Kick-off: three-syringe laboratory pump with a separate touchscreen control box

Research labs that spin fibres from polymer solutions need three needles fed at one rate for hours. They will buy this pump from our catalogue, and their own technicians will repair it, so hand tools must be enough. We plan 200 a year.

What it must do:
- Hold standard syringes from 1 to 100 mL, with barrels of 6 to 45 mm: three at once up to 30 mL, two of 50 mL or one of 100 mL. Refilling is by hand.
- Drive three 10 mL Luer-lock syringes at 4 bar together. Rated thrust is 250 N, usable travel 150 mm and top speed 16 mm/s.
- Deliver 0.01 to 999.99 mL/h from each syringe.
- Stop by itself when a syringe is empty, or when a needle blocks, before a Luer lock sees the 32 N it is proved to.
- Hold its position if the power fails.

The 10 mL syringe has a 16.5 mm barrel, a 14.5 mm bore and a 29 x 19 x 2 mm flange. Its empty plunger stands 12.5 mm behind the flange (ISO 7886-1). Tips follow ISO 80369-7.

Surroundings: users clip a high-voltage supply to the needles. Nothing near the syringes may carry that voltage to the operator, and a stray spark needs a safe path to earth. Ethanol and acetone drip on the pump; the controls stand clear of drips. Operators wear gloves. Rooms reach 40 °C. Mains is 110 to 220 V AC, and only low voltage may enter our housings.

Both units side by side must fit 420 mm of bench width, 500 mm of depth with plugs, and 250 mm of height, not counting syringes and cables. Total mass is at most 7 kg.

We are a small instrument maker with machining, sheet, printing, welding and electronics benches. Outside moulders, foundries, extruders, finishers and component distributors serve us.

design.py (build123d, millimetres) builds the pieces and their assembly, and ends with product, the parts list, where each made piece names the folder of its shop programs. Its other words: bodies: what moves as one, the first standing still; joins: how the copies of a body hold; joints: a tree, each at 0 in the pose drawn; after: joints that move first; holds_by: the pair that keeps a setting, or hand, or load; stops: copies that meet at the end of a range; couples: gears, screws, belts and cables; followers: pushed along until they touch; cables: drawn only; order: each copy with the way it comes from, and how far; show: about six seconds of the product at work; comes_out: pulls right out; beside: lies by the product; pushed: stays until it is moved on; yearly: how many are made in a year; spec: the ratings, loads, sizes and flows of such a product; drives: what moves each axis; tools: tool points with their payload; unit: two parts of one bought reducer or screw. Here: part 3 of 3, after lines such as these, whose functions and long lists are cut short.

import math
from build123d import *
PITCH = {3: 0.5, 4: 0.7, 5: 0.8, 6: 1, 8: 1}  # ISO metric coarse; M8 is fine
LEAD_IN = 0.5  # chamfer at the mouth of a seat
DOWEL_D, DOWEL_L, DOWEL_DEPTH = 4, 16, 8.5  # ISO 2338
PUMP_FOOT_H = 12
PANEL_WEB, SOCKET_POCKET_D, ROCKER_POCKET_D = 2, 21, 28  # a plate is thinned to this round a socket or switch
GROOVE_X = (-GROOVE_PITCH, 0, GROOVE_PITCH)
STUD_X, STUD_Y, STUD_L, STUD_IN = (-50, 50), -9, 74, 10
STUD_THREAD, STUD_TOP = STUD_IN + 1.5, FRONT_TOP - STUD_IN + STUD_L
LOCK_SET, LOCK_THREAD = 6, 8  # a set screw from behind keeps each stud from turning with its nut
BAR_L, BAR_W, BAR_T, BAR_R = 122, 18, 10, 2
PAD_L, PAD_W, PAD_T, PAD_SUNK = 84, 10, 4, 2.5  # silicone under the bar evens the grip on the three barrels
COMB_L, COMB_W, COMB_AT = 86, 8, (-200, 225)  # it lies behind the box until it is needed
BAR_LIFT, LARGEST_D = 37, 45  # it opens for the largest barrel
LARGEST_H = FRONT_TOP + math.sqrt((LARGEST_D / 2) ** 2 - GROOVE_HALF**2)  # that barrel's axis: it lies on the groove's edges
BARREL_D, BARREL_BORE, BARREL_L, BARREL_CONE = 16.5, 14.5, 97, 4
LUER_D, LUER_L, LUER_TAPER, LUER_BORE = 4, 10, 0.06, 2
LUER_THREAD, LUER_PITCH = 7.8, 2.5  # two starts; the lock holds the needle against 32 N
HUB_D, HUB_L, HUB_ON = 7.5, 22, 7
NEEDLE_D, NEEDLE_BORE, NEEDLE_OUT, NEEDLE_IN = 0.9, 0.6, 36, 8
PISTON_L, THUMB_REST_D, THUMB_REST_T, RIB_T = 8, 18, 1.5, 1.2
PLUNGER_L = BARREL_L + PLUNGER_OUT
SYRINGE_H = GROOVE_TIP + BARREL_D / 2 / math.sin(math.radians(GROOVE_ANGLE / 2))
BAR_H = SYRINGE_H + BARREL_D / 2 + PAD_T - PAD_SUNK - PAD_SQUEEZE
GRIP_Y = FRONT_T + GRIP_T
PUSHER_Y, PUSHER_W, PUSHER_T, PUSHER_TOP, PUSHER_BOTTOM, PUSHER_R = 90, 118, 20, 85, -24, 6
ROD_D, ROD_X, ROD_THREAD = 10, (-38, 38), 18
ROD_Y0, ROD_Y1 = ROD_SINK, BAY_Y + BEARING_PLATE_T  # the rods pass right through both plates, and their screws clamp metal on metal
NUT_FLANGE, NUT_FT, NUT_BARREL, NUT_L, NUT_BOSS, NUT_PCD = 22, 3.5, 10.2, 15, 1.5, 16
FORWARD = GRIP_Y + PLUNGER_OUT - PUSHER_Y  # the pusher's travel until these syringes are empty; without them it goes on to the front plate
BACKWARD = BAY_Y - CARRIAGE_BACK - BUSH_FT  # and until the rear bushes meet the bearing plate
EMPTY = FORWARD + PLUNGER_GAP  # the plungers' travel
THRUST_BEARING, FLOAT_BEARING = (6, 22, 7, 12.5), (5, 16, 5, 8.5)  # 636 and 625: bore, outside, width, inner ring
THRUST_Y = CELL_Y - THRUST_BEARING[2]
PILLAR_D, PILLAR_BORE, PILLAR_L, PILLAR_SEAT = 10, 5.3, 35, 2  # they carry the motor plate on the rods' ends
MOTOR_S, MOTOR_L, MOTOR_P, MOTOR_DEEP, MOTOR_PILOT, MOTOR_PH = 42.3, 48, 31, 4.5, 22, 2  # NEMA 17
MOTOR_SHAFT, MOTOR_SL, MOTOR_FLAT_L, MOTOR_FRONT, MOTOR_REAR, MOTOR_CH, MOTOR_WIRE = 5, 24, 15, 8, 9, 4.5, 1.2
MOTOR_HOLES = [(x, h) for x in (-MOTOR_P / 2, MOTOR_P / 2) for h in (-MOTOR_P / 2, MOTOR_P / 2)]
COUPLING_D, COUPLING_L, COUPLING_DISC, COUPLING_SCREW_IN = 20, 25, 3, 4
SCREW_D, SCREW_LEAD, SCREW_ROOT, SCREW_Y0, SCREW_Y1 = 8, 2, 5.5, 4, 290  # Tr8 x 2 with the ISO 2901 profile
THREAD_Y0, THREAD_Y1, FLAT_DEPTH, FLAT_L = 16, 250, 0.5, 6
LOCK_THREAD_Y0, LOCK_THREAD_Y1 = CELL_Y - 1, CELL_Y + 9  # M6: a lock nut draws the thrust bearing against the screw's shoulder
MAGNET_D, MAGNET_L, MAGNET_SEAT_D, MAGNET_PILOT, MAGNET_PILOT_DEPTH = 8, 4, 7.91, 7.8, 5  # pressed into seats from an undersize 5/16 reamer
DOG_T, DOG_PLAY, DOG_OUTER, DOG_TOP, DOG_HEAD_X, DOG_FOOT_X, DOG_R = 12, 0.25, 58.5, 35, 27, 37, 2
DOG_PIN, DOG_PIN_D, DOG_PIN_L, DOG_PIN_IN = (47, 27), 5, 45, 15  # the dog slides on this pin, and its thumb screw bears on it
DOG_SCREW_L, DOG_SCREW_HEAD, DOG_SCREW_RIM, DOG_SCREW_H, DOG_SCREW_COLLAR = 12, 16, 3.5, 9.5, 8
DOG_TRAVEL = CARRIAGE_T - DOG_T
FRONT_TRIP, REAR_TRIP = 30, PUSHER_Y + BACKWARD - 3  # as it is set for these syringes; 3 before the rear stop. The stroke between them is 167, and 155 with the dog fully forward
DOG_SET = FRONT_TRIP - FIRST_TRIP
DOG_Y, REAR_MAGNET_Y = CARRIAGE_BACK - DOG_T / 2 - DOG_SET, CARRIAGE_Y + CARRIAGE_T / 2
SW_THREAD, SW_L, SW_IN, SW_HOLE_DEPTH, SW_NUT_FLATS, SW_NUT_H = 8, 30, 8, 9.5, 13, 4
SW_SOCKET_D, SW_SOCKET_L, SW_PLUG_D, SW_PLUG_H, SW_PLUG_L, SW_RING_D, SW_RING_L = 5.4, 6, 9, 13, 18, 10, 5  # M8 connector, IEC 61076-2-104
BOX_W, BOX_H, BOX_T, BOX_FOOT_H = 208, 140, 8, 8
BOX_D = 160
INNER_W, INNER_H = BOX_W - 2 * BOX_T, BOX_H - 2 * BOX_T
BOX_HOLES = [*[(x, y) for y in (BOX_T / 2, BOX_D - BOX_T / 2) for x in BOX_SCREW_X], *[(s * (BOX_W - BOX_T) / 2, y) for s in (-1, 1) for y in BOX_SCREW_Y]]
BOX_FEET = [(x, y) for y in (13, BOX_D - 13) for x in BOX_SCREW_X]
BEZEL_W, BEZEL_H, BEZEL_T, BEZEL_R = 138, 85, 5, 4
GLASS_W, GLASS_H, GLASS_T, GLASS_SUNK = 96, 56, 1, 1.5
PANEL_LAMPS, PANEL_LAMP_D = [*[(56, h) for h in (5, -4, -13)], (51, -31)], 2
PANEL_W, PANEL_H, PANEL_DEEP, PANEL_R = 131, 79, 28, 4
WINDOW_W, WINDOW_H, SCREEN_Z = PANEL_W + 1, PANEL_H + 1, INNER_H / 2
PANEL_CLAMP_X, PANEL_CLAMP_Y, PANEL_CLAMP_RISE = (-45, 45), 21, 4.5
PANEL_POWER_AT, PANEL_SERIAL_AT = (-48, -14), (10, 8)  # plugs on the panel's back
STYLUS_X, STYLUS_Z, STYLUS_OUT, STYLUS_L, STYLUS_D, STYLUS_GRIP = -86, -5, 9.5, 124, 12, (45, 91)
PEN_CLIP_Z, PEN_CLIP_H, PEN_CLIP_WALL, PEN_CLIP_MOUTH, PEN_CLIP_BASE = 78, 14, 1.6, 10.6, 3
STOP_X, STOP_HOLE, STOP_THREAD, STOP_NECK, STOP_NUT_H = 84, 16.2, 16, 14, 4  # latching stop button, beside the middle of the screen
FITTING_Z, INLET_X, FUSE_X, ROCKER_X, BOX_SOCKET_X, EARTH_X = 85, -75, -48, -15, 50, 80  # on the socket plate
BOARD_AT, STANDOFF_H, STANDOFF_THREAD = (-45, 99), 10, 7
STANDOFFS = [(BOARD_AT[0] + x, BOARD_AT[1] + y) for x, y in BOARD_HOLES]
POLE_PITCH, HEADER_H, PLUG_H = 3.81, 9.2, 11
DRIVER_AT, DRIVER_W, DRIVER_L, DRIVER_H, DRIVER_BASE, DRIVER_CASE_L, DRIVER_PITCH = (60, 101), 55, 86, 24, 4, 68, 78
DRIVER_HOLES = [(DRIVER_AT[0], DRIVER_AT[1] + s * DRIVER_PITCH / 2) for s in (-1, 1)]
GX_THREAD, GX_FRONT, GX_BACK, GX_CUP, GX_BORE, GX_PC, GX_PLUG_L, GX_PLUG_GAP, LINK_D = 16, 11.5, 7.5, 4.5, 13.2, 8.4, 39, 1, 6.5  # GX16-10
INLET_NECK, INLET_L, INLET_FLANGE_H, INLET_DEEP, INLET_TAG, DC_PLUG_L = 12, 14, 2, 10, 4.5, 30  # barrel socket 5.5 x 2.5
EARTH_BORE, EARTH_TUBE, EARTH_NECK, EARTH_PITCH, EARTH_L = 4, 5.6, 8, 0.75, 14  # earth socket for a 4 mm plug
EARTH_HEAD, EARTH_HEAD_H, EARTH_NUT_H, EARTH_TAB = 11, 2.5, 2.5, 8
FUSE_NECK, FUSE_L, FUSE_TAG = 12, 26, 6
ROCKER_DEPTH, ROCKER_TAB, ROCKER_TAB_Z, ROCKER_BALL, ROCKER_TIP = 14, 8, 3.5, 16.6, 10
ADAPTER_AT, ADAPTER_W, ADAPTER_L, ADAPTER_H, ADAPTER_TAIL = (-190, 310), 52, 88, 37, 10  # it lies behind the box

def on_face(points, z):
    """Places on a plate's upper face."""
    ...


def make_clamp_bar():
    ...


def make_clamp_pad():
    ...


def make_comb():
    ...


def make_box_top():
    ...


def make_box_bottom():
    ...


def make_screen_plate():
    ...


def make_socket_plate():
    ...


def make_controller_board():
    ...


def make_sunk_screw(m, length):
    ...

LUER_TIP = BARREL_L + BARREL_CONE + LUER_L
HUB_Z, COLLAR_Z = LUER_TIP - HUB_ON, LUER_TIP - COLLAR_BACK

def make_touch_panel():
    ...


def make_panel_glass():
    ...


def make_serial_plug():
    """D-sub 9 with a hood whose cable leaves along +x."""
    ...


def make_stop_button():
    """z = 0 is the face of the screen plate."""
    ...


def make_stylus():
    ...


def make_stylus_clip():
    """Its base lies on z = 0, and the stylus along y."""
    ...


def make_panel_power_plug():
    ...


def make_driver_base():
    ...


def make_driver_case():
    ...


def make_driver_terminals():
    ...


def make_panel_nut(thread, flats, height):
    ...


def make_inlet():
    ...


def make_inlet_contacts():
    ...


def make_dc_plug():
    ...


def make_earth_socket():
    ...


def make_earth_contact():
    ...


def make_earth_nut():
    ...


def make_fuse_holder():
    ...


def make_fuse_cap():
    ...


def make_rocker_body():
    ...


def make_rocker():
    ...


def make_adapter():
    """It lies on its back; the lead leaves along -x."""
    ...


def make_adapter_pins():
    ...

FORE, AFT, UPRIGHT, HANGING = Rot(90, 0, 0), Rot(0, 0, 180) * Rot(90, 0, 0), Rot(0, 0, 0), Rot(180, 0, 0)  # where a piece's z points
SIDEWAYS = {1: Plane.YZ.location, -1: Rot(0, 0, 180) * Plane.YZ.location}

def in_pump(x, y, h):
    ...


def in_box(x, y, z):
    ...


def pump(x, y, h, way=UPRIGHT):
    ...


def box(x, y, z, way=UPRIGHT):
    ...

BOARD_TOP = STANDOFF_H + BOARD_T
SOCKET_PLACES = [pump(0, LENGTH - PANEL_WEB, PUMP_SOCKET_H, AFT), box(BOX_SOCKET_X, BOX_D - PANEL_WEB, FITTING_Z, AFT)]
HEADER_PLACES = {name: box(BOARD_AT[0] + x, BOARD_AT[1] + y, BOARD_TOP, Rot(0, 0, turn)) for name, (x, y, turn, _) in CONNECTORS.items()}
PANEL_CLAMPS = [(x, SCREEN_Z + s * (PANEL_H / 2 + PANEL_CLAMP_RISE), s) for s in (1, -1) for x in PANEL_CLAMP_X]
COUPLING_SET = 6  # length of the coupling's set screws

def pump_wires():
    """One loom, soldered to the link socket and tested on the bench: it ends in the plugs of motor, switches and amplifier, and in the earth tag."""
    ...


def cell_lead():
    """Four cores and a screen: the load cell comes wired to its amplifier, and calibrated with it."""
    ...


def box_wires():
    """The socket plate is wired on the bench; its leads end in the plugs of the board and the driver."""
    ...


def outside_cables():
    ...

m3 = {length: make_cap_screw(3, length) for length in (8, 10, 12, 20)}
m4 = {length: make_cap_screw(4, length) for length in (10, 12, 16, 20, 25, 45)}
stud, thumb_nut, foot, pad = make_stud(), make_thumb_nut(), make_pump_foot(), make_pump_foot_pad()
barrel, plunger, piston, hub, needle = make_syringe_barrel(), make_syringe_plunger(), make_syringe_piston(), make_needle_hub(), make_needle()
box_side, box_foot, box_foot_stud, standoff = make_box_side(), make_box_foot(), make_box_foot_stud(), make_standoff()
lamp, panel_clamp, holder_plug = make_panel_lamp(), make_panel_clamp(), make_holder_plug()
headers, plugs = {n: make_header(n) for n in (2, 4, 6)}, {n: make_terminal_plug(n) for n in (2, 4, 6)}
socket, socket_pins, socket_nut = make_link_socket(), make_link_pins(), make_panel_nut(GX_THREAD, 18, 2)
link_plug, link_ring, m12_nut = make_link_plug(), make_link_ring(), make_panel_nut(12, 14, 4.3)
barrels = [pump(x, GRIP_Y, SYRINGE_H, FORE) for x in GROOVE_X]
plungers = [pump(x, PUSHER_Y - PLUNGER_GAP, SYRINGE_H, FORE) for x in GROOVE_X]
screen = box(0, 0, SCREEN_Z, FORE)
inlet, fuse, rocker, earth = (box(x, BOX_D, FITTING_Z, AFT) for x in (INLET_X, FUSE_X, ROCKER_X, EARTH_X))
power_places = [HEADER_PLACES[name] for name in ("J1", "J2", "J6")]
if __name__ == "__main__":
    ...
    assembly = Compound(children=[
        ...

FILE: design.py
        pump(0, STUD_Y, BAR_H) * make_clamp_bar(),  # Clamp bar-1
        pump(0, STUD_Y, BAR_H + PAD_SUNK - PAD_T) * make_clamp_pad(),  # Clamp pad-1
        *[pump(x, STUD_Y, BAR_H + BAR_T) * thumb_nut for x in STUD_X],  # Thumb nut
        *[place * barrel for place in barrels],  # Syringe barrel
        *[place * Pos(0, 0, HUB_Z) * hub for place in barrels],  # Needle hub
        *[place * Pos(0, 0, HUB_Z + HUB_L - NEEDLE_IN) * needle for place in barrels],  # Needle
        *[place * plunger for place in plungers],  # Syringe plunger
        *[place * Pos(0, 0, PLUNGER_L - PISTON_L) * piston for place in plungers],  # Syringe piston

        box(0, 0, -BOX_T) * make_box_bottom(),  # Box bottom-1
        box(0, 0, INNER_H) * make_box_top(),  # Box top-1
        *[box(x, 0, 0, SIDEWAYS[1]) * box_side for x in (-BOX_W / 2, INNER_W / 2)],  # Box side
        box(0, BOX_T, 0, FORE) * make_screen_plate(),  # Screen plate-1
        box(0, BOX_D, 0, FORE) * make_socket_plate(),  # Socket plate-1
        *[box(x, y, INNER_H + BOX_T) * m4[20] for x, y in BOX_HOLES],  # Top screw
        *[box(x, y, -BOX_T, HANGING) * m4[20] for x, y in BOX_HOLES],  # Bottom screw
        *[box(x, y, -BOX_T, HANGING) * box_foot for x, y in BOX_FEET],  # Rubber foot
        *[box(x, y, -BOX_T, HANGING) * box_foot_stud for x, y in BOX_FEET],  # Rubber foot stud
        screen * make_touch_panel(),  # Touch panel-1
        screen * Pos(0, 0, BEZEL_T - GLASS_SUNK) * make_panel_glass(),  # Panel glass-1
        *[screen * place * lamp for place in on_face(PANEL_LAMPS, BEZEL_T)],  # Panel lamp
        box(PANEL_POWER_AT[0], PANEL_DEEP, SCREEN_Z + PANEL_POWER_AT[1], AFT) * make_panel_power_plug(),  # Panel power plug-1
        box(PANEL_SERIAL_AT[0], PANEL_DEEP, SCREEN_Z + PANEL_SERIAL_AT[1], AFT) * make_serial_plug(),  # Panel serial plug-1
        *[box(x, PANEL_CLAMP_Y, z, AFT * Rot(0, 0, 90 - 90 * s)) * panel_clamp for x, z, s in PANEL_CLAMPS],  # Panel clamp
        *[box(x, BOX_T + 20, z, AFT) * m4[20] for x, z, _ in PANEL_CLAMPS],  # Panel clamp screw
        box(STOP_X, 0, SCREEN_Z, FORE) * make_stop_button(),  # Stop button-1
        box(STOP_X, BOX_T, SCREEN_Z, AFT) * make_panel_nut(STOP_THREAD, 18, STOP_NUT_H),  # Stop button nut-1
        box(STYLUS_X, 0, PEN_CLIP_Z, FORE) * make_stylus_clip(),  # Stylus clip-1
        box(STYLUS_X, -PEN_CLIP_BASE, PEN_CLIP_Z, FORE) * make_sunk_screw(3, 10),  # Stylus clip screw-1
        box(STYLUS_X, -STYLUS_OUT, STYLUS_Z) * make_stylus(),  # Stylus-1

        *[box(x, y, 0) * standoff for x, y in STANDOFFS],  # Standoff
        box(*BOARD_AT, STANDOFF_H) * make_controller_board(),  # Controller board-1
        *[box(x, y, BOARD_TOP) * m3[8] for x, y in STANDOFFS],  # Board screw
        *[place * headers[2] for place in power_places],  # Power header
        *[place * Pos(0, 0, HEADER_H) * plugs[2] for place in power_places],  # Power plug
        HEADER_PLACES["J4"] * headers[4],  # Signal header-1
        HEADER_PLACES["J4"] * Pos(0, 0, HEADER_H) * plugs[4],  # Signal plug-1
        HEADER_PLACES["J5"] * headers[6],  # Sensor header-1
        HEADER_PLACES["J5"] * Pos(0, 0, HEADER_H) * plugs[6],  # Sensor plug-1
        HEADER_PLACES["J3"] * headers[6],  # Driver header-1
        HEADER_PLACES["J3"] * Pos(0, 0, HEADER_H) * plugs[6],  # Driver plug-1
        box(*DRIVER_AT, 0) * make_driver_base(),  # Driver base-1
        box(*DRIVER_AT, 0) * make_driver_case(),  # Stepper driver-1
        box(*DRIVER_AT, 0) * make_driver_terminals(),  # Driver terminals-1
        *[box(x, y, DRIVER_BASE) * m4[12] for x, y in DRIVER_HOLES],  # Driver screw
        inlet * make_inlet(),  # DC inlet-1
        inlet * make_inlet_contacts(),  # DC inlet contacts-1
        box(INLET_X, BOX_D - BOX_T, FITTING_Z, FORE) * m12_nut,  # DC inlet nut-1
        fuse * make_fuse_holder(),  # Fuse holder-1
        fuse * Pos(0, 0, 2.5) * make_fuse_cap(),  # Fuse cap-1
        box(FUSE_X, BOX_D - BOX_T, FITTING_Z, FORE) * m12_nut,  # Fuse holder nut-1
        rocker * make_rocker_body(),  # Power switch-1
        rocker * make_rocker(),  # Power switch rocker-1
        earth * make_earth_socket(),  # Earth socket-1
        earth * make_earth_contact(),  # Earth socket contact-1
        earth * make_earth_nut(),  # Earth socket nut-1
        *[place * socket for place in SOCKET_PLACES],  # Link socket
        *[place * socket_pins for place in SOCKET_PLACES],  # Link socket pins
        *[place * Pos(0, 0, PANEL_WEB) * socket_nut for place in SOCKET_PLACES],  # Link socket nut
        *[place * Pos(0, 0, GX_PLUG_GAP) * link_plug for place in SOCKET_PLACES],  # Link plug
        *[place * Pos(0, 0, GX_PLUG_GAP) * link_ring for place in SOCKET_PLACES],  # Link plug ring
        inlet * Pos(0, 0, INLET_FLANGE_H) * make_dc_plug(),  # DC plug-1
        Pos(*ADAPTER_AT, 0) * make_adapter(),  # Adapter-1
        Pos(*ADAPTER_AT, 0) * make_adapter_pins(),  # Adapter pins-1
        Pos(*COMB_AT, 0) * make_comb(),  # Comb-1
    ])


# ================================================================ product
def copies(piece, last, first=1):
    return [f"{piece}-{k}" for k in range(first, last + 1)]


def made(folder, material="PP", finish="#f0ebe6 plastic"):
    return {"folder": folder, "material": material, "finish": finish}


def bought(name, material, finish, grams, *threads, **more):
    return {"bought": name, "material": material, "finish": finish, "grams": grams, **({"threads": list(threads)} if threads else {}), **more}


def standard(name):
    return {"bought": name, "finish": "stainless steel"}


def thread(male, d, start, end, pitch=None):
    """From start to end, each a point or a height on the z axis."""
    start, end = (list(p) if isinstance(p, tuple) else [0, 0, p] for p in (start, end))
    return {"male": male, "d": d, "pitch": pitch or PITCH[d], "from": start, "to": end}


def put(names, way=None, travel=30):
    names = [names] if isinstance(names, str) else names
    return {"put": names, "from": list(way), "travel": travel} if way else {"put": names}


def group(name, *steps):
    return {"group": name, "steps": list(steps)}


MOTOR = "NEMA stepper motor 17, 42 x 48, D shaft 5, 0.55 N m at 2 A, with keyed JST XH socket and plug, 3 A"
LEAD_SCREW = "lead screw Tr8 x 2, 286 long, ends machined, with flanged brass nut"
COUPLING = "Oldham coupling 20 x 25, bores 5 and 5, acetal disc, 1.2 N m"
LIMIT_SWITCH = "reed proximity switch M8 x 1 x 30, normally closed, IP67, 30 V 0.2 A, with lock nut and keyed M8 plug"
BEARING_636 = "ball bearing 636-2Z, 6 x 22 x 7, 1370 N static"
LOAD_CELL = "through-hole compression load cell 500 N, 38 x 16 x 10, 350 ohm, 1 %, safe to 750 N"
AMPLIFIER = "potted load cell amplifier 5 V 20 mA, output 0.5 to 4.5 V ratiometric, with keyed JST XH socket and plug"
SYRINGE, NEEDLE = "disposable syringe 10 mL, Luer lock", "blunt dispensing needle 0.9 x 36, Luer lock hub"
PANEL = "4.3 inch resistive touch panel 24 V 3 W, RS-485, with its plugs"
DRIVER = "two-phase microstepping driver 12 to 36 V, 3 A peak, 6400 steps a turn, pulse input, current set over RS-485"
INLET = "round DC power jack 5.5 x 2.5 with M12 nut, 24 V 5 A"
FUSE = "panel fuse holder 5 x 20, M12, with fuse T1.6A"
ROCKER = "round rocker switch, hole 20, on-off, 6 A 250 V"
EARTH_SOCKET = "4 mm socket, hole 8.2 mm, 24 A, 60 V"
STOP_BUTTON = "latching emergency stop button M16 x 1, head 28, turned to release, one normally closed contact 24 V DC 2 A, for panels up to 8, with nut"
GX_SOCKET = "GX16 chassis connector, 10 pins, keyed, 125 V 4 A"
GX_PLUG = "GX16 cable connector, 10 contacts, keyed, with screwed ring, 125 V 4 A"
ADAPTER = "plug-in power supply 110-220 V AC to 24 V, 2 A, 48 W"
LEVELLING_FOOT, RUBBER_FOOT = "levelling foot M4 x 17, base 8, rubber pad", "rubber instrument foot 10 x 8 on an M4 x 8 stud"
TERMINALS = {n: f"pluggable terminal block 3.81 mm, {n} poles, keyed header and plug, 8 A" for n in (2, 4, 6)}
FRONT, BACK, ABOVE, BELOW, LEFT, RIGHT = (0, -1, 0), (0, 1, 0), (0, 0, 1), (0, 0, -1), (-1, 0, 0), (1, 0, 0)
NUT_TURNS = 360 * BAR_LIFT / PITCH[4]
NUT_OFF = 360 * (STUD_TOP - BAR_H - BAR_T + LEAD_IN) / PITCH[4]
DOG_SCREW_OFF = 360 * (DOG_OUTER - DOG_PIN[0] - DOG_PIN_D / 2 + LEAD_IN) / PITCH[4]
PRESSURE, PISTON_DRAG = 4, 10  # bar in use; N for each piston, the most that ISO 7886-1 suggests

DUTY = round(len(GROOVE_X) * (PRESSURE / 10 * math.pi * BARREL_BORE**2 / 4 + PISTON_DRAG))  # N: 228 for these three syringes
THRUST = 250  # N: half the holding torque at the rated 2 A, through a 2 mm lead at 30 % efficiency, gives 259
PEAK_THRUST = 300  # N: the load cell's comparator stops the feed at 290, give or take 8; the motor loses no step below that at either feeding current

product = {
    "name": "Three-syringe laboratory pump with touchscreen control box",
    "yearly": 200,
    "pieces": {
        "Deck": made("deck"), "Front plate": made("front_plate"), "Holder": made("holder"), "Side wall": made("side_wall"), "Floor": made("floor"),
        "Bearing plate": made("bearing_plate"), "Rear plate": made("rear_plate"), "Motor lid": made("motor_lid"),
        "Pusher plate": made("pusher_plate"),
        "Motor plate": made("motor_plate", "aluminium 6061-T6", "aluminium"),  # it spreads the motor's heat, 3 W at light loads and 9 W in a long run at full thrust
        "Clamp bar": made("clamp_bar", "acetal (POM)"), "Comb": made("comb", "acetal (POM)"),
        "Clamp pad": made("clamp_pad", "silicone", "white rubber"),
        "Carriage": made("carriage", "acetal (POM)", "white plastic"),
        "Limit dog": made("limit_dog", "acetal (POM)", "white plastic"),
        "Bearing retainer": made("bearing_retainer", "aluminium 6061-T6", "aluminium"),
        "Thumb nut": made("thumb_nut", "PEEK", "#c9b79a plastic"),
        "Holder plug": made("holder_plug"),
        "Box bottom": made("box_bottom"), "Box top": made("box_top"), "Box side": made("box_side"),
        "Screen plate": made("screen_plate"), "Socket plate": made("socket_plate"),
        "Controller board": made("controller_board", "FR4", "green plastic"),

        "Wall screw": standard("ISO4762 M4x16"), "Lid screw": standard("ISO4762 M4x16"), "Earth screw": standard("ISO4762 M3x8"),
        "Rear screw": standard("ISO4762 M4x20"), "Top screw": standard("ISO4762 M4x20"), "Bottom screw": standard("ISO4762 M4x20"),
        "Panel clamp screw": standard("ISO4762 M4x20"), "Plate screw": standard("ISO4762 M4x25"), "Carriage screw": standard("ISO4762 M4x45"),
        "Holder screw": standard("ISO4762 M4x25"), "Bush screw": standard("ISO4762 M4x12"), "Wire clip screw": standard("ISO4762 M4x10"),
        "Driver screw": standard("ISO4762 M4x12"), "Deck screw": standard("ISO4762 M5x25"), "Rod screw": standard("ISO4762 M5x16"),
        "Nut screw": standard("ISO4762 M3x12"), "Retainer screw": standard("ISO4762 M3x20"), "Motor screw": standard("ISO4762 M3x10"),
        "Board screw": standard("ISO4762 M3x8"), "Pillar screw": standard("ISO4762 M5x60"), "Stylus clip screw": standard("ISO10642 M3x10"),
        "Lock nut": standard("ISO7040 M6"), "Coupling screw": standard(f"ISO4026 M4x{COUPLING_SET}"),
        "Stud lock screw": standard(f"ISO4026 M3x{LOCK_SET}"), "Amplifier screw": standard("ISO4762 M3x20"),
        "Deck washer": standard("ISO7089 M5"), "Dog pin": standard(f"ISO2338 {DOG_PIN_D}x{DOG_PIN_L}"), "Magnet": {"bought": f"MAGNET {MAGNET_D}x{MAGNET_L}", "finish": "nickel"},
        "Dowel": standard(f"ISO2338 {DOWEL_D}x{DOWEL_L}"),         "Stud": bought(f"threaded rod M4 x {STUD_L}, PEEK", "PEEK", "#c9b79a plastic", 1.2, thread(True, 4, 0, -STUD_L)),
        "Front bearing outer ring": standard("BEARING 625"), "Front bearing inner ring": standard("BEARING 625"),

        "Thrust bearing outer ring": bought(BEARING_636, "bearing steel", "ground steel", 9),
        "Thrust bearing inner ring": bought(BEARING_636, "bearing steel", "ground steel", 5),
        "Load cell": bought(LOAD_CELL, "stainless steel 304", "stainless steel", 55),
        "Cell amplifier": bought(AMPLIFIER, "aluminium", "aluminium", 8),
        "Amplifier socket": bought(AMPLIFIER, "pa66", "white plastic", 0.3), "Amplifier plug": bought(AMPLIFIER, "pa66", "white plastic", 0.3),
        "Rod washer": bought("large or penny washer ISO7093 M5, 15 x 1, zinc steel", "mild steel", "zinc steel", 1.2),
        "Motor pillar": bought(f"aluminium round spacer M5 x {PILLAR_L}, plain, outside {PILLAR_D}", "aluminium", "aluminium", 5.3),
        "Dog screw": bought("knurled thumb screw M4 x 12, with collar, head 16 x 9.5", "stainless steel 303", "stainless steel", 8.7, thread(True, 4, 0, -DOG_SCREW_L)),
        "Guide rod": bought("linear shaft 10 h6 x 264, hardened and ground, chromed, both ends tapped M5", "hardened shaft steel", "chrome", 157,
                            thread(False, 5, 0, ROD_THREAD), thread(False, 5, ROD_Y1 - ROD_Y0, ROD_Y1 - ROD_Y0 - ROD_THREAD)),
        "Ball bush": bought("round-flange linear ball bush LMF10UU, 10 x 19 x 29, 372 N dynamic, 549 N static", "bearing steel", "ground steel", 72),
        "Lead screw": bought(LEAD_SCREW, "stainless steel 304", "stainless steel", 85, thread(True, SCREW_D, THREAD_Y0, THREAD_Y1, SCREW_LEAD),
                             thread(True, THRUST_BEARING[0], LOCK_THREAD_Y0, LOCK_THREAD_Y1)),
        "Lead nut": bought(LEAD_SCREW, "brass", "brass", 14, thread(False, SCREW_D, NUT_FT + NUT_BOSS - NUT_L, NUT_FT + NUT_BOSS, SCREW_LEAD)),
        "Screw hub": bought(COUPLING, "aluminium", "aluminium", 7, thread(False, 4, (0, COUPLING_D / 2, COUPLING_SCREW_IN), (0, MOTOR_SHAFT / 2, COUPLING_SCREW_IN))),
        "Motor hub": bought(COUPLING, "aluminium", "aluminium", 7, thread(False, 4, (0, COUPLING_D / 2, COUPLING_SCREW_IN), (0, MOTOR_SHAFT / 2, COUPLING_SCREW_IN))),
        "Coupling disc": bought(COUPLING, "acetal", "black plastic", 3),
        "Motor caps": bought(MOTOR, "die-cast aluminium", "aluminium", 53, *[thread(False, 3, (x, y, 0), (x, y, -MOTOR_DEEP)) for x, y in MOTOR_HOLES]),
        "Motor stator": bought(MOTOR, "laminated steel", "black paint", 312),
        "Motor shaft": bought(MOTOR, "stainless steel 303", "ground steel", 4),
        "Motor socket": bought(MOTOR, "pa66", "white plastic", 0.4), "Motor plug": bought(MOTOR, "pa66", "white plastic", 0.4),
        "Earth tag": bought("solder tag M3, tinned brass", "brass", "tin", 0.3),
        "Limit switch": bought(LIMIT_SWITCH, "pbt", "black plastic", 3, thread(True, SW_THREAD, SW_IN, SW_IN - SW_L)),
        "Limit switch nut": bought(LIMIT_SWITCH, "pa6", "black plastic", 0.4, thread(False, SW_THREAD, 0, SW_NUT_H)),
        "Limit switch plug": bought(LIMIT_SWITCH, "pvc", "black plastic", 3, thread(False, SW_THREAD, 0, SW_RING_L)),
        "Wire clip": bought("nylon P-clip 3 mm, 10 wide, M4, black", "pa6", "black plastic", 0.4, flexible=True),
        "Levelling foot": bought(LEVELLING_FOOT, "stainless steel 304", "stainless steel", 3.5, thread(True, 4, 7, PUMP_FOOT_H + 12)),
        "Foot pad": bought(LEVELLING_FOOT, "rubber", "black rubber", 0.1),
        "Rubber foot": bought(RUBBER_FOOT, "rubber", "black rubber", 0.5),
        "Rubber foot stud": bought(RUBBER_FOOT, "zinc steel", "zinc steel", 1.2, thread(True, 4, 0, -BOX_T)),

        "Syringe barrel": bought(SYRINGE, "PP", "clear", 5, thread(False, LUER_THREAD, COLLAR_Z, LUER_TIP - LUER_L, LUER_PITCH)),
        "Syringe plunger": bought(SYRINGE, "PP", "white plastic", 3.5),
        "Syringe piston": bought(SYRINGE, "rubber", "dark grey rubber", 1.2),
        "Needle hub": bought(NEEDLE, "PP", "#f0921e plastic", 0.4),
        "Needle": bought(NEEDLE, "stainless steel 304", "stainless steel", 0.1),

        "Touch panel": bought(PANEL, "ABS", "black plastic", 200),
        "Panel glass": bought(PANEL, "glass", "#343648 plastic", 14),
        "Panel lamp": bought(PANEL, "PC", "light grey plastic", 0.01),
        "Panel power plug": bought(PANEL, "pa66", "green plastic", 2),
        "Panel serial plug": bought(PANEL, "ABS", "grey plastic", 14),
        "Panel clamp": bought("mounting clamp for a touch panel, M4", "zinc steel", "zinc steel", 5, thread(False, 4, -4, 4)),
        "Stylus": bought("stylus for resistive screens, 124 x 12, with 300 mm of cord", "ABS", "black plastic", 9),
        "Stylus clip": bought("spring clip for 12 mm, white, countersunk M3", "PP", "white plastic", 1.2),
        "Stop button": bought(STOP_BUTTON, "pa66", "red plastic", 22, thread(True, STOP_THREAD, -STOP_NECK, 0, 1)),
        "Stop button nut": bought(STOP_BUTTON, "pa66", "black plastic", 0.5, thread(False, STOP_THREAD, 0, STOP_NUT_H, 1)),
        "Standoff": bought("male-female hexagon standoff M3 x 10 + 6, nylon", "pa6", "white plastic", 0.3, thread(True, 3, 0, -6), thread(False, 3, STANDOFF_H, STANDOFF_H - STANDOFF_THREAD)),
        "Power header": bought(TERMINALS[2], "pa66", "green plastic", 0.7), "Power plug": bought(TERMINALS[2], "pa66", "green plastic", 1.6),
        "Signal header": bought(TERMINALS[4], "pa66", "green plastic", 1.2), "Signal plug": bought(TERMINALS[4], "pa66", "green plastic", 3),
        "Driver header": bought(TERMINALS[6], "pa66", "green plastic", 1.7), "Driver plug": bought(TERMINALS[6], "pa66", "green plastic", 4.4),
        "Sensor header": bought(TERMINALS[6], "pa66", "green plastic", 1.7), "Sensor plug": bought(TERMINALS[6], "pa66", "green plastic", 4.4),
        "Stepper driver": bought(DRIVER, "ABS", "black plastic", 55),
        "Driver base": bought(DRIVER, "aluminium", "aluminium", 60),
        "Driver terminals": bought(DRIVER, "pa66", "green plastic", 10),
        "DC inlet": bought(INLET, "pa6, glass-filled", "black plastic", 2, thread(True, INLET_NECK, -INLET_L, 0, 1)),
        "DC inlet contacts": bought(INLET, "brass", "nickel", 0.6),
        "DC inlet nut": bought(INLET, "brass", "nickel", 2, thread(False, INLET_NECK, 0, 4.3, 1)),
        "Fuse holder": bought(FUSE, "bakelite", "black plastic", 4, thread(True, FUSE_NECK, -14, 0, 1), thread(False, 8, 2.5, -7, 1)),
        "Fuse cap": bought(FUSE, "bakelite", "black plastic", 3, thread(True, 8, 0, -8, 1)),
        "Fuse holder nut": bought(FUSE, "pa6", "black plastic", 0.4, thread(False, FUSE_NECK, 0, 4.3, 1)),
        "Power switch": bought(ROCKER, "pa6", "black plastic", 4.1),
        "Power switch rocker": bought(ROCKER, "pc", "black plastic", 1.6),
        "Earth socket": bought(EARTH_SOCKET, "pa6", "green plastic", 0.6, thread(True, EARTH_NECK, -EARTH_L, 0, EARTH_PITCH)),
        "Earth socket contact": bought(EARTH_SOCKET, "brass, nickel-plated", "nickel", 2.2),
        "Earth socket nut": bought(EARTH_SOCKET, "brass, nickel-plated", "nickel", 0.8, thread(False, EARTH_NECK, -PANEL_WEB - EARTH_NUT_H, -PANEL_WEB, EARTH_PITCH)),
        "Link socket": bought(GX_SOCKET, "zinc alloy, nickel plated", "nickel", 10.8, thread(True, GX_THREAD, 0, GX_FRONT, 1)),
        "Link socket pins": bought(GX_SOCKET, "brass, silver plated", "brass", 0.9),
        "Link socket nut": bought(GX_SOCKET, "brass, nickel plated", "nickel", 1.4, thread(False, GX_THREAD, 0, 2, 1)),
        "Link plug": bought(GX_PLUG, "zinc alloy, nickel plated", "nickel", 18),
        "Link plug ring": bought(GX_PLUG, "zinc alloy, nickel plated", "nickel", 5.8, thread(False, GX_THREAD, 3.5, 12, 1)),
        "DC plug": bought("DC plug 5.5 x 2.5, centre plus, 5 A", "pvc", "black plastic", 5),
        "Adapter": bought(ADAPTER, "PC", "black plastic", 150),
        "Adapter pins": bought(ADAPTER, "brass, nickel plated", "nickel", 2.3),
    },
    "bodies": {
        "frame": ["Deck-1"],
        "pusher": ["Pusher plate-1", "Carriage-1", *copies("Ball bush", 4), *copies("Bush screw", 8), *copies("Carriage screw", 8), "Lead nut-1",
                   *copies("Nut screw", 4), "Dog pin-1", "Magnet-2"],
        "limit dog": ["Limit dog-1", "Magnet-1"],
        "dog screw": ["Dog screw-1"],
        "lead screw": ["Lead screw-1", "Thrust bearing inner ring-1", "Front bearing inner ring-1", "Lock nut-1",
                       "Screw hub-1", "Coupling disc-1", "Motor hub-1", *copies("Coupling screw", 2), "Motor shaft-1"],
        "clamp bar": ["Clamp bar-1", "Clamp pad-1"],
        **{f"thumb nut {k}": [f"Thumb nut-{k}"] for k in (1, 2)},
        **{f"plunger {k}": [f"Syringe plunger-{k}", f"Syringe piston-{k}"] for k in (1, 2, 3)},
        "rocker": ["Power switch rocker-1"],
    },
    "joins": [
        *[[f"Dowel-{k}", "Front plate-1", "press"] for k in (1, 2)],
        ["Dog pin-1", "Pusher plate-1", "press"], ["Magnet-1", "Limit dog-1", "press"], ["Magnet-2", "Carriage-1", "press"], ["Clamp pad-1", "Clamp bar-1", "press"],
        ["Front bearing outer ring-1", "Front plate-1", "press"],
        *[[f"Holder plug-{k}", "Holder-1", "press"] for k in (1, 2, 3)],
        *[[f"Needle hub-{k}", f"Syringe barrel-{k}", "press"] for k in (1, 2, 3)],  # the collar's thread draws the hub onto the cone by its lugs, and keeps it there
        *[[f"Syringe barrel-{k}", "Holder-1", "rests"] for k in (1, 2, 3)],
        *[[header, "Controller board-1", "solder"] for header in [*copies("Power header", 3), "Signal header-1", "Sensor header-1", "Driver header-1"]],
        *[[name, "Touch panel-1", "glue"] for name in ["Panel glass-1", *copies("Panel lamp", 4)]],  # they come fitted in the bought panel
        ["Power switch-1", "Socket plate-1", "snap"],
        ["Stylus-1", "Stylus clip-1", "clamp"],
        ["DC plug-1", "DC inlet contacts-1", "press"],  # it is plugged in by hand, and the socket's contact spring holds it
    ],
    "joints": [
        {"name": "pusher", "type": "slide", "on": "frame", "moves": "pusher", "at": in_pump(0, PUSHER_Y, 0), "axis": BACK, "range": [FORWARD, BACKWARD],
         "after": {f"plunger {k}": EMPTY for k in (1, 2, 3)}},
        {"name": "lead screw", "type": "hinge", "on": "frame", "moves": "lead screw", "at": in_pump(0, THRUST_Y, 0), "axis": BACK},
        *[{"name": f"thumb nut {k}", "type": "screw", "on": "frame", "moves": f"thumb nut {k}", "at": in_pump(x, STUD_Y, BAR_H + BAR_T), "axis": ABOVE,
           "pitch": PITCH[4], "range": [0, NUT_OFF], "comes_out": True} for k, x in enumerate(STUD_X, 1)],
        # The bar rests on these barrels; it goes down to the holder without them, and lifts off the studs once the nuts are off
        {"name": "clamp bar", "type": "slide", "on": "frame", "moves": "clamp bar", "at": in_pump(0, STUD_Y, BAR_H), "axis": ABOVE, "range": [0, BAR_LIFT],
         "after": {"thumb nut 1": NUT_TURNS, "thumb nut 2": NUT_TURNS}, "holds_by": "hand"},
        # A plunger can be drawn right out, but in the pump the pusher stands behind it
        *[{"name": f"plunger {k}", "type": "slide", "on": "frame", "moves": f"plunger {k}", "at": in_pump(x, PUSHER_Y, SYRINGE_H), "axis": BACK,
           "range": [EMPTY, 0], "comes_out": True, "holds_by": [f"Syringe piston-{k}", f"Syringe barrel-{k}"]} for k, x in enumerate(GROOVE_X, 1)],
        {"name": "limit dog", "type": "slide", "on": "pusher", "moves": "limit dog", "at": in_pump(DOG_PIN[0], DOG_Y, DOG_PIN[1]), "axis": BACK,
         "range": [DOG_SET - DOG_TRAVEL, DOG_SET], "after": {"dog screw": 180}, "holds_by": ["Dog screw-1", "Dog pin-1"]},
        {"name": "dog screw", "type": "screw", "on": "limit dog", "moves": "dog screw", "at": in_pump(DOG_OUTER, DOG_Y, DOG_PIN[1]), "axis": RIGHT,
         "pitch": PITCH[4], "range": [0, DOG_SCREW_OFF], "comes_out": True},
        {"name": "rocker", "type": "hinge", "on": "frame", "moves": "rocker", "at": in_box(ROCKER_X, BOX_D, FITTING_Z), "axis": RIGHT, "range": [0, 2 * ROCKER_TIP],
         "holds_by": ["Power switch rocker-1", "Power switch-1"]},
    ],
    "stops": [
        {"joint": "pusher", "at": FORWARD, "between": ["Pusher plate-1", "Syringe plunger-2"]},
        {"joint": "pusher", "at": BACKWARD, "between": ["Ball bush-3", "Bearing plate-1"]},
        {"joint": "limit dog", "at": DOG_SET - DOG_TRAVEL, "between": ["Limit dog-1", "Pusher plate-1"]},
        {"joint": "limit dog", "at": DOG_SET, "between": ["Limit dog-1", "Ball bush-4"]},
        {"joint": "clamp bar", "at": 0, "between": ["Clamp pad-1", "Syringe barrel-2"]},
        {"joint": "clamp bar", "at": BAR_LIFT, "between": ["Clamp bar-1", "Thumb nut-1"]},
    ],
    "couples": [{"follows": "lead screw", "drive": "pusher", "ratio": -360 / SCREW_LEAD, "between": ["Lead screw-1", "Lead nut-1"], "unit": True}],
    # The pump only feeds: the pusher takes the plungers forward, and they stay where they are when it backs off.
    "followers": [{"joint": f"plunger {k}", "between": [f"Syringe plunger-{k}", "Pusher plate-1"], "pushed": True} for k in (1, 2, 3)],
    "drives": [{"joint": "pusher", "by": ["Motor stator-1", "Motor shaft-1"], "rated": THRUST, "peak": PEAK_THRUST, "speed": 16, "brake": False}],  # the screw locks itself
    # The holder takes three syringes of up to 30 mL, two of 50 mL in the outer grooves, or one of 100 mL in the middle.
    "tools": [{"on": "Pusher plate-1", "at": in_pump(0, PUSHER_Y, SYRINGE_H), "payload_kg": 0.4}],
    # Rails: 24 V, 2 A from the adapter, through inlet, fuse T1.6A and power switch to J1 of the controller board; the switch cuts the drive.
    #        5 V, 0.5 A from the converter on the board, for its logic and the driver's inputs.
    #        5 V, 0.2 A from an isolating converter (4 kV), for the limit switches and the load cell; its 0 V is the earth.
    # Stepper driver: 24 V, 1 A at most from J2, behind relay K1 and the stop button, whose contact J6 puts in series; pulse, direction, +5 V, enable and
    #        RS-485 from J3. The board senses the voltage at J2: once it has gone, the feed stays off until it is started on the panel.
    # Motor, 2 A a phase at most: from the driver through four cores of the link cable (0.34 mm2, 4 A contacts) to its plug. It has no brake and no encoder.
    #        It feeds at 2 A only above 15 rpm, where a stroke is over in 6 minutes. Slower feeds, which last for hours, run at 1.6 A, and under 80 N at 1 A,
    #        to keep motor, plug and load cell cool. At each of these the load cell stops it, or calls for the next current, before it can stall.
    #        It backs off at the feeding current until the cell reads no push, since the loaded screw locks itself. From there it goes on at 0.5 A,
    #        which gives 200 N at most, since the cell feels only the push.
    # Load cell, 5 V 20 mA: its amplifier shares the switches' common; signal and return are a screened pair in the link cable, to J5 and the converter U9.
    #        The program reads it every millisecond. At the limit of the syringe that is chosen it stops the feed and the count of volume, backs off until the
    #        force is gone, and the panel sounds an alarm. The limit is 30 N for 1 mL, 190 N for 5 mL and 270 N from 10 mL: all of it on one blocked needle
    #        is 16 bar, and 25 N on a Luer lock that is proved to 32 N. Jogging keeps the syringe's limit, and never passes 100 N.
    #        At 290 N, or if a core of the cell's three breaks, the comparator U10 blocks the feed as the front limit switch does, whatever the program does.
    # Limit switches, normally closed, 5 V 5 mA: a common and two returns in the link cable, to clamps and optocouplers at J5. An open switch blocks
    #        the pulses toward its end by a gate, whatever the program does.
    # Earth: the tag on the motor plate bonds the motor and, through pillars and retainer, rods, bushes, load cell, thrust bearing and lead screw. It runs by
    #        the link cable's shield to the earth socket, which is linked to the high-voltage supply's earth; only 1 megohm ties it to the logic's 0 V.
    #        The studs and nuts beside the barrels are PEEK, and plugs cover the holder's screws.
    # Touch panel, with the stop key: 24 V 0.13 A and RS-485 from J4. The stop key, 0.2 s of silence from the panel, or a watchdog reset drops K1,
    #        which cuts the driver's supply.
    "cables": pump_wires() + cell_lead() + box_wires() + outside_cables(),
    # Screws in plastic are tightened to 0.25 N m, the rod and pillar screws to 3 N m. These, the motor's screws and the coupling's go in with medium thread lock.
    # The lock nut is tightened with a deep socket, against a spanner on the screw's flats. The motor's hub is locked with the screw pushed back onto the load cell.
    # The lead screw and its nut go in with lithium grease, which is renewed every 500 hours.
    # The plate screws are tightened last, with the drive drawn back until the rod washers bear on the front plate.
    "order": [
        put("Deck-1"), put(copies("Limit switch", 2), BELOW), put(copies("Limit switch nut", 2), BELOW),
        group("drive",
              put("Pusher plate-1"), put("Dog pin-1", BACK), put(copies("Ball bush", 2), FRONT), put(copies("Bush screw", 8), FRONT),
              group("carriage", put("Carriage-1"), put("Magnet-2", BELOW)), put("@carriage", BACK, 40),
              group("dog", put("Limit dog-1"), put("Magnet-1", BELOW)), put("@dog", BACK, 40), put("Dog screw-1", RIGHT),
              put(copies("Ball bush", 4, 3), BACK), put(copies("Carriage screw", 8), BACK, 50),
              put(["Lead screw-1", "Lead nut-1"], BACK, 150), put(copies("Nut screw", 4), BACK, 150), put(copies("Guide rod", 2), BACK, 150),
              group("thrust bearing", put("Bearing plate-1"), put(["Thrust bearing outer ring-1", "Thrust bearing inner ring-1"], BACK)),
              put("@thrust bearing", BACK, 50), put("Lock nut-1", BACK), put("Load cell-1", BACK), put("Bearing retainer-1", BACK), put(copies("Retainer screw", 4), BACK),
              put(["Cell amplifier-1", "Amplifier socket-1"], ABOVE), put(copies("Amplifier screw", 2), ABOVE),
              put(["Screw hub-1", "Coupling disc-1", "Motor hub-1"], BACK), put("Coupling screw-1", ABOVE), put(copies("Motor pillar", 2), BACK),
              group("motor", put("Motor plate-1"), put(["Motor caps-1", "Motor stator-1", "Motor shaft-1", "Motor socket-1"], BACK), put(copies("Motor screw", 4), FRONT)),
              put("@motor", BACK), put(copies("Pillar screw", 2), BACK, 65), put("Coupling screw-2", ABOVE)),
        put("@drive", ABOVE, 60), put(copies("Plate screw", 2), BELOW),
        group("front plate", put("Front plate-1"), put(["Front bearing outer ring-1", "Front bearing inner ring-1"], BACK), put(copies("Dowel", 2), FRONT)),
        put("@front plate", FRONT), put(copies("Rod washer", 2) + copies("Deck washer", 3), FRONT), put(copies("Rod screw", 2) + copies("Deck screw", 3), FRONT),
        group("holder", put("Holder-1"), put(copies("Stud", 2), ABOVE), put(copies("Stud lock screw", 2), BACK)),
        put("@holder", FRONT), put(copies("Holder screw", 3), FRONT, 55), put(copies("Holder plug", 3), FRONT),
        group("rear plate", put("Rear plate-1"), put(["Link socket-1", "Link socket pins-1"], FRONT), put("Link socket nut-1", BACK)),
        put("@rear plate", BACK), put(copies("Rear screw", 2), BACK),
        put("Motor plug-1", RIGHT, 15), put("Amplifier plug-1", BACK, 10), put("Earth tag-1", ABOVE), put("Earth screw-1", ABOVE), put(copies("Limit switch plug", 2), BELOW),
        put(copies("Wire clip", 3), BELOW), put(copies("Wire clip screw", 3), BELOW), put("Floor-1", RIGHT, 130),
        put("Side wall-1", LEFT), put(copies("Wall screw", 7), LEFT), put("Side wall-2", RIGHT), put(copies("Wall screw", 14, 8), RIGHT),
        put("Motor lid-1", ABOVE), put(copies("Lid screw", 4), ABOVE),
        *[put([f"Levelling foot-{k}", f"Foot pad-{k}"], BELOW) for k in (1, 2, 3, 4)],
        *[step for k in (1, 2, 3) for step in (put([f"Syringe barrel-{k}", f"Syringe plunger-{k}", f"Syringe piston-{k}"], ABOVE, 70),
                                               put([f"Needle hub-{k}", f"Needle-{k}"], FRONT))],
        group("clamp", put("Clamp bar-1"), put("Clamp pad-1", BELOW)), put("@clamp", ABOVE, 70), put(copies("Thumb nut", 2), ABOVE, 60),
        group("control box",
              put("Box bottom-1"), put(copies("Standoff", 4), ABOVE),
              group("board", put("Controller board-1"),
                    *[put([f"{kind} header-{k}", f"{kind} plug-{k}"], ABOVE) for kind, count in (("Power", 3), ("Signal", 1), ("Sensor", 1), ("Driver", 1)) for k in range(1, count + 1)]),
              put("@board", ABOVE), put(copies("Board screw", 4), ABOVE),
              put(["Driver base-1", "Stepper driver-1", "Driver terminals-1"], ABOVE), put(copies("Driver screw", 2), ABOVE),
              group("screen", put("Screen plate-1"),
                    put(["Touch panel-1", "Panel glass-1", *copies("Panel lamp", 4), "Panel power plug-1", "Panel serial plug-1"], FRONT, 60),
                    put(copies("Panel clamp", 2), ABOVE), put(copies("Panel clamp", 4, 3), BELOW), put(copies("Panel clamp screw", 4), BACK),
                    put("Stop button-1", FRONT, 60), put("Stop button nut-1", BACK, 50),
                    put("Stylus clip-1", FRONT), put("Stylus clip screw-1", FRONT)),
              put("@screen", ABOVE, 60), put(copies("Bottom screw", 2), BELOW),
              group("sockets", put("Socket plate-1"), put(["DC inlet-1", "DC inlet contacts-1"], BACK), put("DC inlet nut-1", FRONT),
                    put(["Fuse holder-1", "Fuse cap-1"], BACK, 40), put("Fuse holder nut-1", FRONT), put(["Power switch-1", "Power switch rocker-1"], BACK),
                    put(["Link socket-2", "Link socket pins-2"], FRONT), put("Link socket nut-2", BACK),
                    put(["Earth socket-1", "Earth socket contact-1"], BACK), put("Earth socket nut-1", FRONT)),
              put("@sockets", ABOVE, 60), put(copies("Bottom screw", 4, 3), BELOW),
              put("Box side-1", LEFT), put("Box side-2", RIGHT), put(copies("Bottom screw", 8, 5), BELOW),
              *[put([f"Rubber foot-{k}", f"Rubber foot stud-{k}"], BELOW) for k in (1, 2, 3, 4)],
              put("Box top-1", ABOVE), put(copies("Top screw", 8), ABOVE), put("Stylus-1", ABOVE, 100)),
        put("@control box", LEFT, 60),
        *[put([f"Link plug-{k}", f"Link plug ring-{k}"], BACK) for k in (1, 2)],
        put("DC plug-1", BACK), put(["Adapter-1", "Adapter pins-1"], ABOVE), put("Comb-1", ABOVE),
    ],
    "beside": ["Comb-1"],
    "show": [
        {"move": {"thumb nut 1": NUT_TURNS / 3, "thumb nut 2": NUT_TURNS / 3}, "seconds": 0.4},
        {"move": {"clamp bar": BAR_LIFT / 3 - 1}, "seconds": 0.3},
        {"move": {"clamp bar": 0}, "seconds": 0.3},
        {"move": {"thumb nut 1": 0, "thumb nut 2": 0}, "seconds": 0.4},
        {"move": {"rocker": 2 * ROCKER_TIP}, "seconds": 0.2},
        {"move": {"pusher": REAR_TRIP - PUSHER_Y}, "seconds": 1},
        {"move": {"pusher": 0}, "seconds": 1},
        {"move": {joint: FRONT_TRIP - PUSHER_Y for joint in ("pusher", "plunger 1", "plunger 2", "plunger 3")}, "seconds": 3, "steady": True},
    ],
    "spec": {
        "grams": 5600,
        "volts": 24, "watts": 28,
        "mates": [["Motor plate-1", "NEMA 17"]],
        "flows": [{"of": "water", "bar": PRESSURE, "in": in_pump(x, GRIP_Y - BARREL_L + 5, SYRINGE_H), "out": in_pump(x, GRIP_Y - HUB_Z - HUB_L - NEEDLE_OUT + 1, SYRINGE_H),
                   "bore": NEEDLE_BORE} for x in GROOVE_X],
        "work": [{"drive": "pusher", "by": "motor", "out": "pusher", "travel": 150, "newtons": DUTY, "rated": THRUST}],
        "loads": [{"on": "Pusher plate-1", "newtons": PEAK_THRUST, "way": BACK, "at": in_pump(0, PUSHER_Y, LARGEST_H)}],
    },
}
